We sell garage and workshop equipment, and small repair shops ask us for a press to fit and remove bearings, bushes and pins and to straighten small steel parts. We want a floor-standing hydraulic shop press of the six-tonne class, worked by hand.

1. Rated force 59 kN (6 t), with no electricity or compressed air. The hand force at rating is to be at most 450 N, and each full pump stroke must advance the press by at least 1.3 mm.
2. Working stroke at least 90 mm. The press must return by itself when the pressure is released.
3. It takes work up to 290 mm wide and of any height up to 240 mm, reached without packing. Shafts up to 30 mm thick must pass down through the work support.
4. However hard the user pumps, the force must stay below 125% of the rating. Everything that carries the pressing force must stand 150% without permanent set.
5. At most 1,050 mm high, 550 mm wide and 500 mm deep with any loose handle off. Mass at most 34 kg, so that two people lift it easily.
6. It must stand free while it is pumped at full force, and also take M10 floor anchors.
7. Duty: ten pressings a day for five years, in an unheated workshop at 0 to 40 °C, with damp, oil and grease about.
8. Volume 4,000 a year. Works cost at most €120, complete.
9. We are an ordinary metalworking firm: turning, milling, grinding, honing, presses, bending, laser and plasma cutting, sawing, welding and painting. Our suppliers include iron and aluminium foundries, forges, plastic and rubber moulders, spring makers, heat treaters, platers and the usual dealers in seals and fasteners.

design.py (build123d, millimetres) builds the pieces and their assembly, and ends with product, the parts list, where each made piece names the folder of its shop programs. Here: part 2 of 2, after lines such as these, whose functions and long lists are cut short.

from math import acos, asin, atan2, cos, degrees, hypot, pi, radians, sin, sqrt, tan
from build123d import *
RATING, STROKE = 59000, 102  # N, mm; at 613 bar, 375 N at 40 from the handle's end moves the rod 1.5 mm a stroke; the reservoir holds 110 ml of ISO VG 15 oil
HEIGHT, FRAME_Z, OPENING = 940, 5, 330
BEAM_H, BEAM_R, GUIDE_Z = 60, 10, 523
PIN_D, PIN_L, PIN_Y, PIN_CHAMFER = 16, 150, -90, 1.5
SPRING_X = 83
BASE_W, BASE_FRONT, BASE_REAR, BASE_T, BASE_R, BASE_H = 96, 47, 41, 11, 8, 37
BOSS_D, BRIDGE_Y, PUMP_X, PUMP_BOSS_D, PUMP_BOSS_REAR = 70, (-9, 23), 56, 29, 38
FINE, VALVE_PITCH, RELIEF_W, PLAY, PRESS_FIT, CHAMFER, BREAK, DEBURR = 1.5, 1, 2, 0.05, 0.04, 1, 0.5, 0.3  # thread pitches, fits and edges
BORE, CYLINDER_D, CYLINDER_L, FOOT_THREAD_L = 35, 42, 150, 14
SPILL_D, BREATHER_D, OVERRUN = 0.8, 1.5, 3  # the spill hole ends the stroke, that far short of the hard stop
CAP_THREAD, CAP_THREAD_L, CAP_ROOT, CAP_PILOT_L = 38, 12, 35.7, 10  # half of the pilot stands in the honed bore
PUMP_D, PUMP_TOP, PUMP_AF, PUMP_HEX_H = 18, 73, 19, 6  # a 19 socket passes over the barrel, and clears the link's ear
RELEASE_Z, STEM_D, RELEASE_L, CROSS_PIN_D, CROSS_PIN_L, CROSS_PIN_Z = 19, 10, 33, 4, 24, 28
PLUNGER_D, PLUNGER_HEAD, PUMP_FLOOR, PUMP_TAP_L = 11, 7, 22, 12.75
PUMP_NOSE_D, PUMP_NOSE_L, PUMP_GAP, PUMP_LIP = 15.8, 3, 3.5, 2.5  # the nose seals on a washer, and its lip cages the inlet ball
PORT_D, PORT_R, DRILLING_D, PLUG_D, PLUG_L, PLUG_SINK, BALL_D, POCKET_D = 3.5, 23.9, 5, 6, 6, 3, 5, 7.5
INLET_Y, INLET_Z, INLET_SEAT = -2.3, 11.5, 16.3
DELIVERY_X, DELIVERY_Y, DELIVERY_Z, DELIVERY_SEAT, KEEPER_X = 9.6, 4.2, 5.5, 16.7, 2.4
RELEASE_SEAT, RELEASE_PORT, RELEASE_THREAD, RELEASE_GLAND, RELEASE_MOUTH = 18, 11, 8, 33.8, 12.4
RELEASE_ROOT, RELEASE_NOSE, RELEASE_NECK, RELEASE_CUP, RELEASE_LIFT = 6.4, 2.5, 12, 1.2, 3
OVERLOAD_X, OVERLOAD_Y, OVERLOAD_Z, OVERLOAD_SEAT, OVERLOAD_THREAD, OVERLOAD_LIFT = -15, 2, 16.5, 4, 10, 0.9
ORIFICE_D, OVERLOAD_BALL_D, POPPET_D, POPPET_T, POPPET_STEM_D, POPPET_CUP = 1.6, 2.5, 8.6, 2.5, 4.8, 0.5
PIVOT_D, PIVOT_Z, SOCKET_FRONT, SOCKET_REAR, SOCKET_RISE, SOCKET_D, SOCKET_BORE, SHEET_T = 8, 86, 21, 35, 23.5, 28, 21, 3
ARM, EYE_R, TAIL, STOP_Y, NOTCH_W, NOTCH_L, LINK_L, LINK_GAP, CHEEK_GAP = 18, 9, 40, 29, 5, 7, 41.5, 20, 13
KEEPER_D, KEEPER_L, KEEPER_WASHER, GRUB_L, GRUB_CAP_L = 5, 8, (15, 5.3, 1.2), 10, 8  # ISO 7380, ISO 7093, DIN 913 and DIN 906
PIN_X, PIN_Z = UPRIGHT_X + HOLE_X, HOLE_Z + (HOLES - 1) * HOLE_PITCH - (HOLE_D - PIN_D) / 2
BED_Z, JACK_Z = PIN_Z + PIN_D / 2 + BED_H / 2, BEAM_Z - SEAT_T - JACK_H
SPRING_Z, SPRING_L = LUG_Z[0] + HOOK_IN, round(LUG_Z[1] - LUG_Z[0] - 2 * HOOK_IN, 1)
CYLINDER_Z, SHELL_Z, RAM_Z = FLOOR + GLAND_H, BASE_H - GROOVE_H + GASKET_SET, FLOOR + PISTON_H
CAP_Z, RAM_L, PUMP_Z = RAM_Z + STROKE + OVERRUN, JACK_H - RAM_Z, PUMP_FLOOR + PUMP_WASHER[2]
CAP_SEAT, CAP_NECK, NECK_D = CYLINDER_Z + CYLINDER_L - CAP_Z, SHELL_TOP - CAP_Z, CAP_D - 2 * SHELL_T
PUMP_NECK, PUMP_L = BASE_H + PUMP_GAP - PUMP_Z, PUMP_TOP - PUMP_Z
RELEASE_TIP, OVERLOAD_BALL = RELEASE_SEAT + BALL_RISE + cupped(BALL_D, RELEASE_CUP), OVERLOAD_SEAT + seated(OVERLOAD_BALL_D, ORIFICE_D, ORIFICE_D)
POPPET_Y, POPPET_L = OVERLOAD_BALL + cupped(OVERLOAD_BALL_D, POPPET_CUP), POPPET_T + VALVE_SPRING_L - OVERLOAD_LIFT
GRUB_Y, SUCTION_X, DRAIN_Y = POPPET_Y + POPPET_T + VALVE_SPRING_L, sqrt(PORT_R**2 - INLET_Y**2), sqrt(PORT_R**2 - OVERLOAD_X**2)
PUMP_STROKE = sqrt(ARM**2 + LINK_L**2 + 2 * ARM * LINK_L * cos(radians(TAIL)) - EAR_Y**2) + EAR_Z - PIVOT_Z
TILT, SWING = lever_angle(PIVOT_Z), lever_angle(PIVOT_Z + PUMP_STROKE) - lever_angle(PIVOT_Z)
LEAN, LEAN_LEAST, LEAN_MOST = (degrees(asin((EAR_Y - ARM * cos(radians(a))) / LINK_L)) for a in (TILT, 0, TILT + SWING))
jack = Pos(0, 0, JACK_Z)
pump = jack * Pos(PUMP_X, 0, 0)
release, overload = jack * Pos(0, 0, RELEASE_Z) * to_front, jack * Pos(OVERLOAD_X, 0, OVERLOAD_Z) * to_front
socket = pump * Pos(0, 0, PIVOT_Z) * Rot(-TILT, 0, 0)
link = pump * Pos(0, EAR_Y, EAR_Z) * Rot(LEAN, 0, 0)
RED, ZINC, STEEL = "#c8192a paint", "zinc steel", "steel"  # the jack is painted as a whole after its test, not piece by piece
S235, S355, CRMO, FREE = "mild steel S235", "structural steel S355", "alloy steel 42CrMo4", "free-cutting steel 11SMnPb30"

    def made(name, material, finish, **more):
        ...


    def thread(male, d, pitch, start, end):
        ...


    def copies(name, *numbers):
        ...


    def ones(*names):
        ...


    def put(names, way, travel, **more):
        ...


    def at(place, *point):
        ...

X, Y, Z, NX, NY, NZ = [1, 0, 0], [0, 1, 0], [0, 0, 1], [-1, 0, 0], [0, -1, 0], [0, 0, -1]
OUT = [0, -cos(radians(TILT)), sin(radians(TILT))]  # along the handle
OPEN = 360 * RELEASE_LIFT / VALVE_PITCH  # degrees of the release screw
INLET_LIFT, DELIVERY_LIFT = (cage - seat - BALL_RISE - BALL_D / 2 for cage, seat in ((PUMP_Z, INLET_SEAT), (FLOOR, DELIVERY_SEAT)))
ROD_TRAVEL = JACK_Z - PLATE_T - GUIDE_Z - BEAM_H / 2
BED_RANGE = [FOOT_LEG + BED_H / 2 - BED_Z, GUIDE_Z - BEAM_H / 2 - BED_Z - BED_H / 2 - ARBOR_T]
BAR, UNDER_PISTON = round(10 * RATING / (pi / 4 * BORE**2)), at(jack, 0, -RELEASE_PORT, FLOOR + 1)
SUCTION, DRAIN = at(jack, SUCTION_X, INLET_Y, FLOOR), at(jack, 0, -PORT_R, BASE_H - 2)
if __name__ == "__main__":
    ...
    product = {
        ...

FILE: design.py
        "pieces": dict([
            made("Upright", S355, RED), made("Top beam", S355, RED), made("Guide beam half", S355, RED),
            made("Spreader", S355, RED), made("Seat plate", S355, RED), made("Seat cup", S355, RED), made("Foot plate", S235, RED), made("Foot", S235, RED),
            made("Bed channel", S355, RED), made("Bed stiffener", S235, RED), made("Bed spacer", S235, RED), made("Arbor plate", S355, RED),
            made("Support pin", CRMO, ZINC), made("Jack plate", S355, RED), made("Press rod", S355, RED),
            made("Return spring", "spring steel", ZINC), made("Overload spring", "spring steel", STEEL),
            made("Jack base", "ductile iron", RED, threads=[
                thread(False, CYLINDER_D, FINE, [0, 0, BASE_H], [0, 0, CYLINDER_Z + RELIEF_W]),
                thread(False, PUMP_D, FINE, [PUMP_X, 0, BASE_H], [PUMP_X, 0, BASE_H - PUMP_TAP_L]),
                thread(False, RELEASE_THREAD, VALVE_PITCH, [0, -RELEASE_GLAND, RELEASE_Z], [0, 1.5 - RELEASE_TIP - RELEASE_NOSE, RELEASE_Z])]),
            made("Cylinder", CRMO, STEEL, threads=[
                thread(True, CYLINDER_D, FINE, [0, 0, 0], [0, 0, FOOT_THREAD_L]), thread(False, CAP_THREAD, FINE, [0, 0, CYLINDER_L], [0, 0, CYLINDER_L - CAP_THREAD_L])]),
            made("Reservoir shell", "steel DC01", RED), made("Filler plug", "rubber NBR", "black rubber"),
            made("Top cap", FREE, RED, threads=[thread(True, CAP_THREAD, FINE, [0, 0, CAP_PILOT_L], [0, 0, CAP_SEAT - RELIEF_W])]),
            made("Ram", CRMO, "chrome"), made("Piston", "ductile iron", STEEL),
            made("Pump body", CRMO, RED, threads=[thread(True, PUMP_D, FINE, [0, 0, PUMP_NOSE_L], [0, 0, PUMP_NECK - RELIEF_W])]),
            made("Plunger", CRMO, "chrome"), made("Overload pin", FREE, STEEL),
            made("Release screw", FREE, RED, threads=[thread(True, RELEASE_THREAD, VALVE_PITCH, [0, 0, RELEASE_NOSE], [0, 0, RELEASE_NECK - VALVE_PITCH])]),
            made("Handle socket", S355, RED), made("Socket cheek", S355, RED), made("Link", S355, RED), made("Handle", S355, RED),
        ]) | {
            "Spring lug": {"bought": "ISO4032 M10", "finish": RED},  # bought unplated, and coated after welding
            "Foot bolt": {"bought": "ISO4017 M8x16"}, "Foot washer": {"bought": "ISO7089 M8"},
            "Bed bolt": {"bought": "ISO4017 M10x90"}, "Bed washer": {"bought": "ISO7089 M10"}, "Bed nut": {"bought": "ISO4032 M10"},
            "Cylinder seal": {"bought": "ORING 35.5x1.5", "material": "rubber NBR"}, "Ram seal": {"bought": "ORING 29.5x2", "material": "rubber NBR"},
            "Shell gasket": {"bought": "ORING 54x2.5", "material": "rubber NBR"}, "Cap gasket": {"bought": "ORING 38x1.5", "material": "rubber NBR"},
            "Release seal": {"bought": "ORING 7.5x1.5", "material": "rubber NBR"},
            "Piston seal": {"bought": "polyurethane U-cup lip seal for jacks, 27 x 35 x 6, 93 Shore A", "material": "TPU", "finish": "blue plastic"},
            "Plunger seal": {"bought": "polyurethane U-cup lip seal for jacks, 6 x 11 x 4, 93 Shore A", "material": "TPU", "finish": "blue plastic"},
            "Piston backing ring": {"bought": "split acetal back-up ring 27 x 35 x 1.5", "material": "acetal (POM)", "finish": "white plastic", "flexible": True},
            "Plunger backing ring": {"bought": "split acetal back-up ring 6 x 11 x 1.5", "material": "acetal (POM)", "finish": "white plastic", "flexible": True},
            "Pump washer": {"bought": "copper sealing washer DIN 7603 A 12 x 16 x 1.5", "material": "copper", "finish": "copper"},
            "Inlet ball": {"bought": "BALL 5"}, "Delivery ball": {"bought": "BALL 5"}, "Release ball": {"bought": "BALL 5"}, "Overload ball": {"bought": "BALL 2.5"},
            "Keeper screw": {"bought": "ISO7380 M5x8"}, "Keeper washer": {"bought": "large washer ISO 7093 5.3 x 15 x 1.2", "material": "steel"},  # the screw goes in with thread lock
            "Passage plug": {"bought": "taper screw plug M6 x 6 with thread sealant", "material": "steel", "finish": RED, "threads": [thread(True, PLUG_D, VALVE_PITCH, [0, 0, 0], [0, 0, -PLUG_L])]},
            "Overload screw": {"bought": "set screw DIN 913 M10x1 x 10 with thread lock", "material": "steel", "threads": [thread(True, OVERLOAD_THREAD, VALVE_PITCH, [0, 0, 0], [0, 0, -GRUB_L])]},
            "Overload cap": {"bought": "taper screw plug DIN 906 M10x1 with thread sealant", "material": "steel", "finish": RED, "threads": [thread(True, OVERLOAD_THREAD, VALVE_PITCH, [0, 0, 0], [0, 0, -GRUB_CAP_L])]},
            "Oil screen": {"bought": "press-in thimble strainer with knurled shank, for a 3.6 H7 hole, 60 mesh", "material": "brass", "finish": "brass"},
            "Release pin": {"bought": "spring pin ISO 8752 4 x 24", "material": "spring steel", "finish": RED},
            "Stop pin": {"bought": "spring pin ISO 8752 4 x 28", "material": "spring steel", "finish": RED},
            "Link pin": {"bought": "hardened hinge pin with head and clip groove, 8 x 27 grip", "material": "steel", "finish": ZINC},
            "Plunger pin": {"bought": "hardened hinge pin with head and clip groove, 8 x 20 grip", "material": "steel", "finish": RED},
            "Pin clip": {"bought": "DIN6799 6"},
        },

        "bodies": {
            "frame": [],
            "right pin": ["Support pin-1"], "left pin": ["Support pin-2"],
            "bed": [*copies("Bed stiffener", 1, 2, 3, 4), *[f"{n}-{i}" for n in ("Bed channel", "Bed spacer", "Bed bolt", "Bed washer", "Bed nut", "Arbor plate") for i in (1, 2)]],  # the plates slide and lift off
            "jack": [*ones("Jack plate", "Press rod", "Jack base", "Cylinder seal", "Cylinder", "Shell gasket", "Reservoir shell", "Filler plug", "Cap gasket", "Top cap",
                           "Ram seal", "Pump washer", "Pump body", "Keeper washer", "Keeper screw", "Oil screen", "Overload spring", "Overload screw", "Overload cap"),
                     *copies("Spring lug", 1, 2), *copies("Passage plug", 1, 2)],
            "ram": ones("Ram", "Piston", "Piston seal", "Piston backing ring"),
            "plunger": ones("Plunger", "Plunger seal", "Plunger backing ring"),
            "socket": [*ones("Handle socket", "Stop pin", "Plunger pin"), *copies("Socket cheek", 1, 2), "Pin clip-3"],
            "handle": ones("Handle"),
            "link": ["Link-1", *copies("Link pin", 1, 2), *copies("Pin clip", 1, 2)],  # all three hinge pins turn freely in both their pieces
            "release screw": ones("Release screw", "Release seal", "Release pin"),
            "release ball": ones("Release ball"), "inlet ball": ones("Inlet ball"), "delivery ball": ones("Delivery ball"),
            "overload valve": ones("Overload ball", "Overload pin"),
        },
        "joins": [
            *[[beam, upright, "weld"] for beam in ("Top beam-1", "Guide beam half-1", "Guide beam half-2", "Spreader-1") for upright in copies("Upright", 1, 2)],  # MIG throughout
            ["Guide beam half-1", "Guide beam half-2", "weld"],
            ["Seat plate-1", "Top beam-1", "weld"], ["Seat cup-1", "Seat plate-1", "weld"], ["Press rod-1", "Jack plate-1", "weld"],  # each all round
            *[[f"Spring lug-{i}", "Jack plate-1" if i < 3 else "Top beam-1", "weld"] for i in (1, 2, 3, 4)],
            *[[f"Bed stiffener-{i}", f"Bed channel-{(i + 1) // 2}", "weld"] for i in (1, 2, 3, 4)],
            *[[f"{a}-{i}", f"{b}-{i}", "weld"] for a, b in (("Bed spacer", "Bed channel"), ("Foot plate", "Upright")) for i in (1, 2)],
            *[[cheek, "Handle socket-1", "weld"] for cheek in copies("Socket cheek", 1, 2)],
            *[[plate, rail, "rests"] for plate in copies("Arbor plate", 1, 2) for rail in copies("Bed channel", 1, 2)],
            ["Jack base-1", "Jack plate-1", "rests"],  # on the rod's dowel; the springs also squeeze the jack between its plate and the seat plate
            ["Piston-1", "Ram-1", "press"], ["Filler plug-1", "Reservoir shell-1", "snap"],
            ["Oil screen-1", "Jack base-1", "press"], ["Release pin-1", "Release screw-1", "press"], ["Stop pin-1", "Handle socket-1", "press"],
        ],
        "joints": [
            {"name": "rod", "type": "slide", "on": "frame", "moves": "jack", "at": [0, 0, GUIDE_Z], "axis": NZ, "range": [0, ROD_TRAVEL]},  # the ram's hard stop comes 7 mm before the end of this travel
            {"name": "ram", "type": "slide", "on": "jack", "moves": "ram", "at": at(jack, 0, 0, CAP_Z), "axis": Z, "range": [0, STROKE + OVERRUN],
             "holds_by": ones("Piston seal", "Cylinder")},  # oil from the plunger drives it, and oil shut in by the balls holds it
            {"name": "plunger", "type": "slide", "on": "jack", "moves": "plunger", "at": at(pump, 0, 0, PUMP_TOP), "axis": Z, "range": [0, PUMP_STROKE]},
            {"name": "pump", "type": "hinge", "on": "plunger", "moves": "socket", "at": at(socket, 0, 0, 0), "axis": NX, "range": [0, SWING], "holds_by": "hand"},
            {"name": "link", "type": "hinge", "on": "jack", "moves": "link", "at": at(link, 0, 0, 0), "axis": X, "range": [LEAN_LEAST - LEAN, LEAN_MOST - LEAN]},
            {"name": "handle", "type": "slide", "on": "socket", "moves": "handle", "at": at(socket, 0, 0, SOCKET_RISE), "axis": OUT, "range": [0, 60], "comes_out": True,
             "holds_by": ones("Handle", "Handle socket")},  # nothing clamps it: its overhang cocks it in the socket, and friction holds it
            {"name": "release", "type": "screw", "on": "jack", "moves": "release screw", "at": at(release, 0, 0, RELEASE_GLAND), "axis": NY, "pitch": VALVE_PITCH, "range": [0, 14 * 360], "comes_out": True},  # its stem seals for 3 turns
            {"name": "release ball", "type": "slide", "on": "jack", "moves": "release ball", "at": at(release, 0, 0, RELEASE_SEAT), "axis": NY, "range": [0, RELEASE_LIFT],
             "after": {"release": OPEN}, "holds_by": "load"},  # the ball lifts as far as the screw is opened, from the first part of a turn
            {"name": "inlet", "type": "slide", "on": "jack", "moves": "inlet ball", "at": at(pump, 0, INLET_Y, INLET_SEAT), "axis": Z, "range": [0, INLET_LIFT], "holds_by": "load"},
            {"name": "delivery", "type": "slide", "on": "jack", "moves": "delivery ball", "at": at(jack, DELIVERY_X, DELIVERY_Y, DELIVERY_SEAT), "axis": Z, "range": [0, DELIVERY_LIFT], "holds_by": "load"},
            {"name": "overload", "type": "slide", "on": "jack", "moves": "overload valve", "at": at(overload, 0, 0, POPPET_Y), "axis": NY, "range": [0, OVERLOAD_LIFT], "holds_by": "load"},
            *[{"name": f"{side} pin", "type": "slide", "on": "frame", "moves": f"{side} pin", "at": [x, 0, PIN_Z], "axis": NY, "range": [0, PIN_L], "comes_out": True}
              for side, x in (("right", PIN_X), ("left", -PIN_X))],
            {"name": "bed", "type": "slide", "on": "frame", "moves": "bed", "at": [0, 0, BED_Z], "axis": Z, "range": BED_RANGE,
             "after": {"right pin": PIN_L, "left pin": PIN_L}, "holds_by": ["Support pin-1", "Bed channel-1"]},  # it is lifted to draw the pins, and sits on both at one of four heights
        ],
        "loops": [{"between": ["link", "socket"], "at": at(socket, 0, ARM, 0), "axis": X}],
        "followers": [{"joint": "rod", "between": ["Ram-1", "Seat plate-1"], "toward": -1}],
        "stops": [{"joint": joint, "at": value, "between": ones(a, b)} for joint, value, a, b in (
            ("ram", 0, "Piston", "Jack base"), ("ram", STROKE + OVERRUN, "Piston", "Top cap"),
            ("pump", 0, "Plunger", "Pump body"), ("pump", SWING, "Socket cheek", "Link"), ("handle", 0, "Handle", "Stop pin"),
            ("release", 0, "Release screw", "Release ball"), ("release ball", 0, "Release ball", "Jack base"), ("release ball", RELEASE_LIFT, "Release ball", "Release screw"),
            ("inlet", 0, "Inlet ball", "Jack base"), ("inlet", INLET_LIFT, "Inlet ball", "Pump body"),
            ("delivery", 0, "Delivery ball", "Jack base"), ("delivery", DELIVERY_LIFT, "Delivery ball", "Keeper washer"),
            ("overload", 0, "Overload ball", "Jack base"), ("overload", OVERLOAD_LIFT, "Overload pin", "Overload screw"),
            ("bed", BED_RANGE[0], "Bed channel", "Foot"), ("bed", BED_RANGE[1], "Arbor plate", "Guide beam half"))]
        + [{"joint": "rod", "at": ROD_TRAVEL, "between": ["Jack plate-1", "Guide beam half-2"]}],
        "springs": [
            *[{"copy": f"Return spring-{i}", "from": ["jack", [x, 0, SPRING_Z]], "to": ["frame", [x, 0, SPRING_Z + SPRING_L]]} for i, x in ((1, SPRING_X), (2, -SPRING_X))],
            {"copy": "Overload spring-1", "from": ["overload valve", at(overload, 0, 0, POPPET_Y + POPPET_T)], "to": ["jack", at(overload, 0, 0, GRUB_Y)]},
        ],
        "order": [
            {"group": "guide", "steps": [{"put": ["Guide beam half-1"]}, put("Guide beam half-2", Z, 40)]},
            {"group": "head", "steps": [{"put": ["Top beam-1"]}, put("Seat plate-1", NZ, 20), put("Seat cup-1", NZ, 20), put(copies("Spring lug", 3, 4), NZ, 30)]},
            {"put": ["Upright-2"]}, put("@head", X, 30), put("@guide", X, 30), put("Spreader-1", X, 30), put("Upright-1", X, 30),
            put("Foot plate-1", X, 20), put("Foot plate-2", NX, 20),
            put("Foot-1", X, 30), put(copies("Foot washer", 1, 2), X, 20), put(copies("Foot bolt", 1, 2), X, 30),
            put("Foot-2", NX, 30), put(copies("Foot washer", 3, 4), NX, 20), put(copies("Foot bolt", 3, 4), NX, 30),
            put(copies("Support pin", 1, 2), NY, PIN_L),
            *[{"group": f"rail {i}", "steps": [{"put": [f"Bed channel-{i}"]}, put(copies("Bed stiffener", 2 * i - 1, 2 * i), way, 50), put(f"Bed spacer-{i}", back, 20)]}
              for i, way, back in ((1, NY, Y), (2, Y, NY))],
            put("@rail 1", NY, 80), put("@rail 2", Y, 80), put(copies("Bed bolt", 1, 2), NY, 100),
            put(copies("Bed washer", 1, 2), Y, 50), put(copies("Bed nut", 1, 2), Y, 50),
            {"group": "carriage", "steps": [{"put": ["Jack plate-1"]}, put("Press rod-1", NZ, 30), put(copies("Spring lug", 1, 2), Z, 20)]},
            {"put": ["@carriage"], "path": [[0, 0, 110], [0, -150, 0]]},
            {"group": "ram", "steps": [{"put": ["Ram-1"]},
                                       put("Piston-1", NZ, 20), put("Piston backing ring-1", NZ, 20), put("Piston seal-1", NZ, 20)]},
            {"group": "cap", "steps": [{"put": ["Top cap-1"]}, put("Ram seal-1", Z, 20), put("Cap gasket-1", NZ, 40)]},
            {"group": "plunger", "steps": [{"put": ["Plunger-1"]}, put("Plunger backing ring-1", NZ, 20), put("Plunger seal-1", NZ, 20)]},
            {"group": "release", "steps": [{"put": ["Release screw-1"]}, put("Release pin-1", X, 30), put("Release seal-1", Y, 20)]},
            {"group": "socket", "steps": [{"put": ["Handle socket-1"]}, put(copies("Socket cheek", 1, 2), NZ, 20), put("Stop pin-1", X, 30)]},
            {"group": "jack", "steps": [
                {"put": ["Jack base-1"]}, put(copies("Passage plug", 1, 2), X, 20), put(ones("Inlet ball", "Delivery ball", "Oil screen"), Z, 50), put("Keeper washer-1", Z, 30), put("Keeper screw-1", Z, 30),
                put(ones("Overload ball", "Release ball"), NY, 45),  # each of the four seats is first coined with a spare ball and a punch
                put("Overload pin-1", NY, 45), put("Overload spring-1", NY, 45), put("Overload screw-1", NY, 30),
                put("Overload cap-1", NY, 20),  # it goes in last, once the screw is set to 110% on the filled jack, with the release pin turned upright
                put("@release", NY, 30), put(ones("Cylinder seal", "Shell gasket", "Pump washer"), Z, 40),
                put(ones("Cylinder", "Pump body"), Z, 50), put("@ram", Z, 160), put("@plunger", Z, 60), put("Reservoir shell-1", Z, 160), put("@cap", Z, 40),  # cylinder and pump body get thread lock
                put("Link-1", Z, 30), put("Link pin-1", X, 30), put("Pin clip-1", NZ, 8),
                put("@socket", Z, 40), put(["Link pin-2", "Plunger pin-1"], X, 30), put("Pin clip-2", NZ, 8), put("Pin clip-3", NZ, 8),
                put("Filler plug-1", Y, 20)]},  # the jack is filled with oil and bled before it
            {"put": ["@jack"], "path": [[0, 0, -12], [0, -150, 0]], "aside": {name: [0, 0, -20] for name in ("Jack plate-1", "Press rod-1", "Spring lug-1", "Spring lug-2")}},
            put(copies("Return spring", 1, 2), NY, 60),  # each is hooked into one lug and stretched to the other
            put("Arbor plate-1", X, 30), put("Arbor plate-2", NX, 30), put("Handle-1", OUT, 70),
        ],
        "show": [
            *[step for i in (1, 2, 3) for step in ({"move": {"pump": SWING}, "seconds": 0.6}, {"move": {"pump": 0, "ram": 30 * i}, "seconds": 0.8})],
            {"move": {"release": OPEN, "release ball": RELEASE_LIFT}, "seconds": 0.6}, {"move": {"ram": 0}, "seconds": 1.2}, {"move": {"release": 0, "release ball": 0}, "seconds": 0.4},
        ],
        "spec": {
            "size": [None, None, HEIGHT], "grams": 32300,
            "work": [{"drive": "pump", "by": "arm", "out": "plunger", "travel": PUMP_STROKE, "newtons": RATING * (PLUNGER_D / BORE) ** 2}],
            "loads": [{"joint": "ram", "newtons": RATING}, {"joint": "pump", "newtons": 400}, *[{"in": name, "bar": BAR} for name in ones("Cylinder", "Pump body")]],
            "flows": [{"of": "hydraulic oil", "bar": BAR, "in": start, "out": end, "open": opened, "shut": dict.fromkeys(opened, 0), "bore": bore} for start, end, opened, bore in (
                (SUCTION, UNDER_PISTON, {"pump": SWING, "plunger": PUMP_STROKE, "inlet": INLET_LIFT, "delivery": DELIVERY_LIFT}, 0.5),  # the two balls open in turn, never together
                (UNDER_PISTON, DRAIN, {"release": OPEN, "release ball": RELEASE_LIFT}, 0.5))],
        },
    }
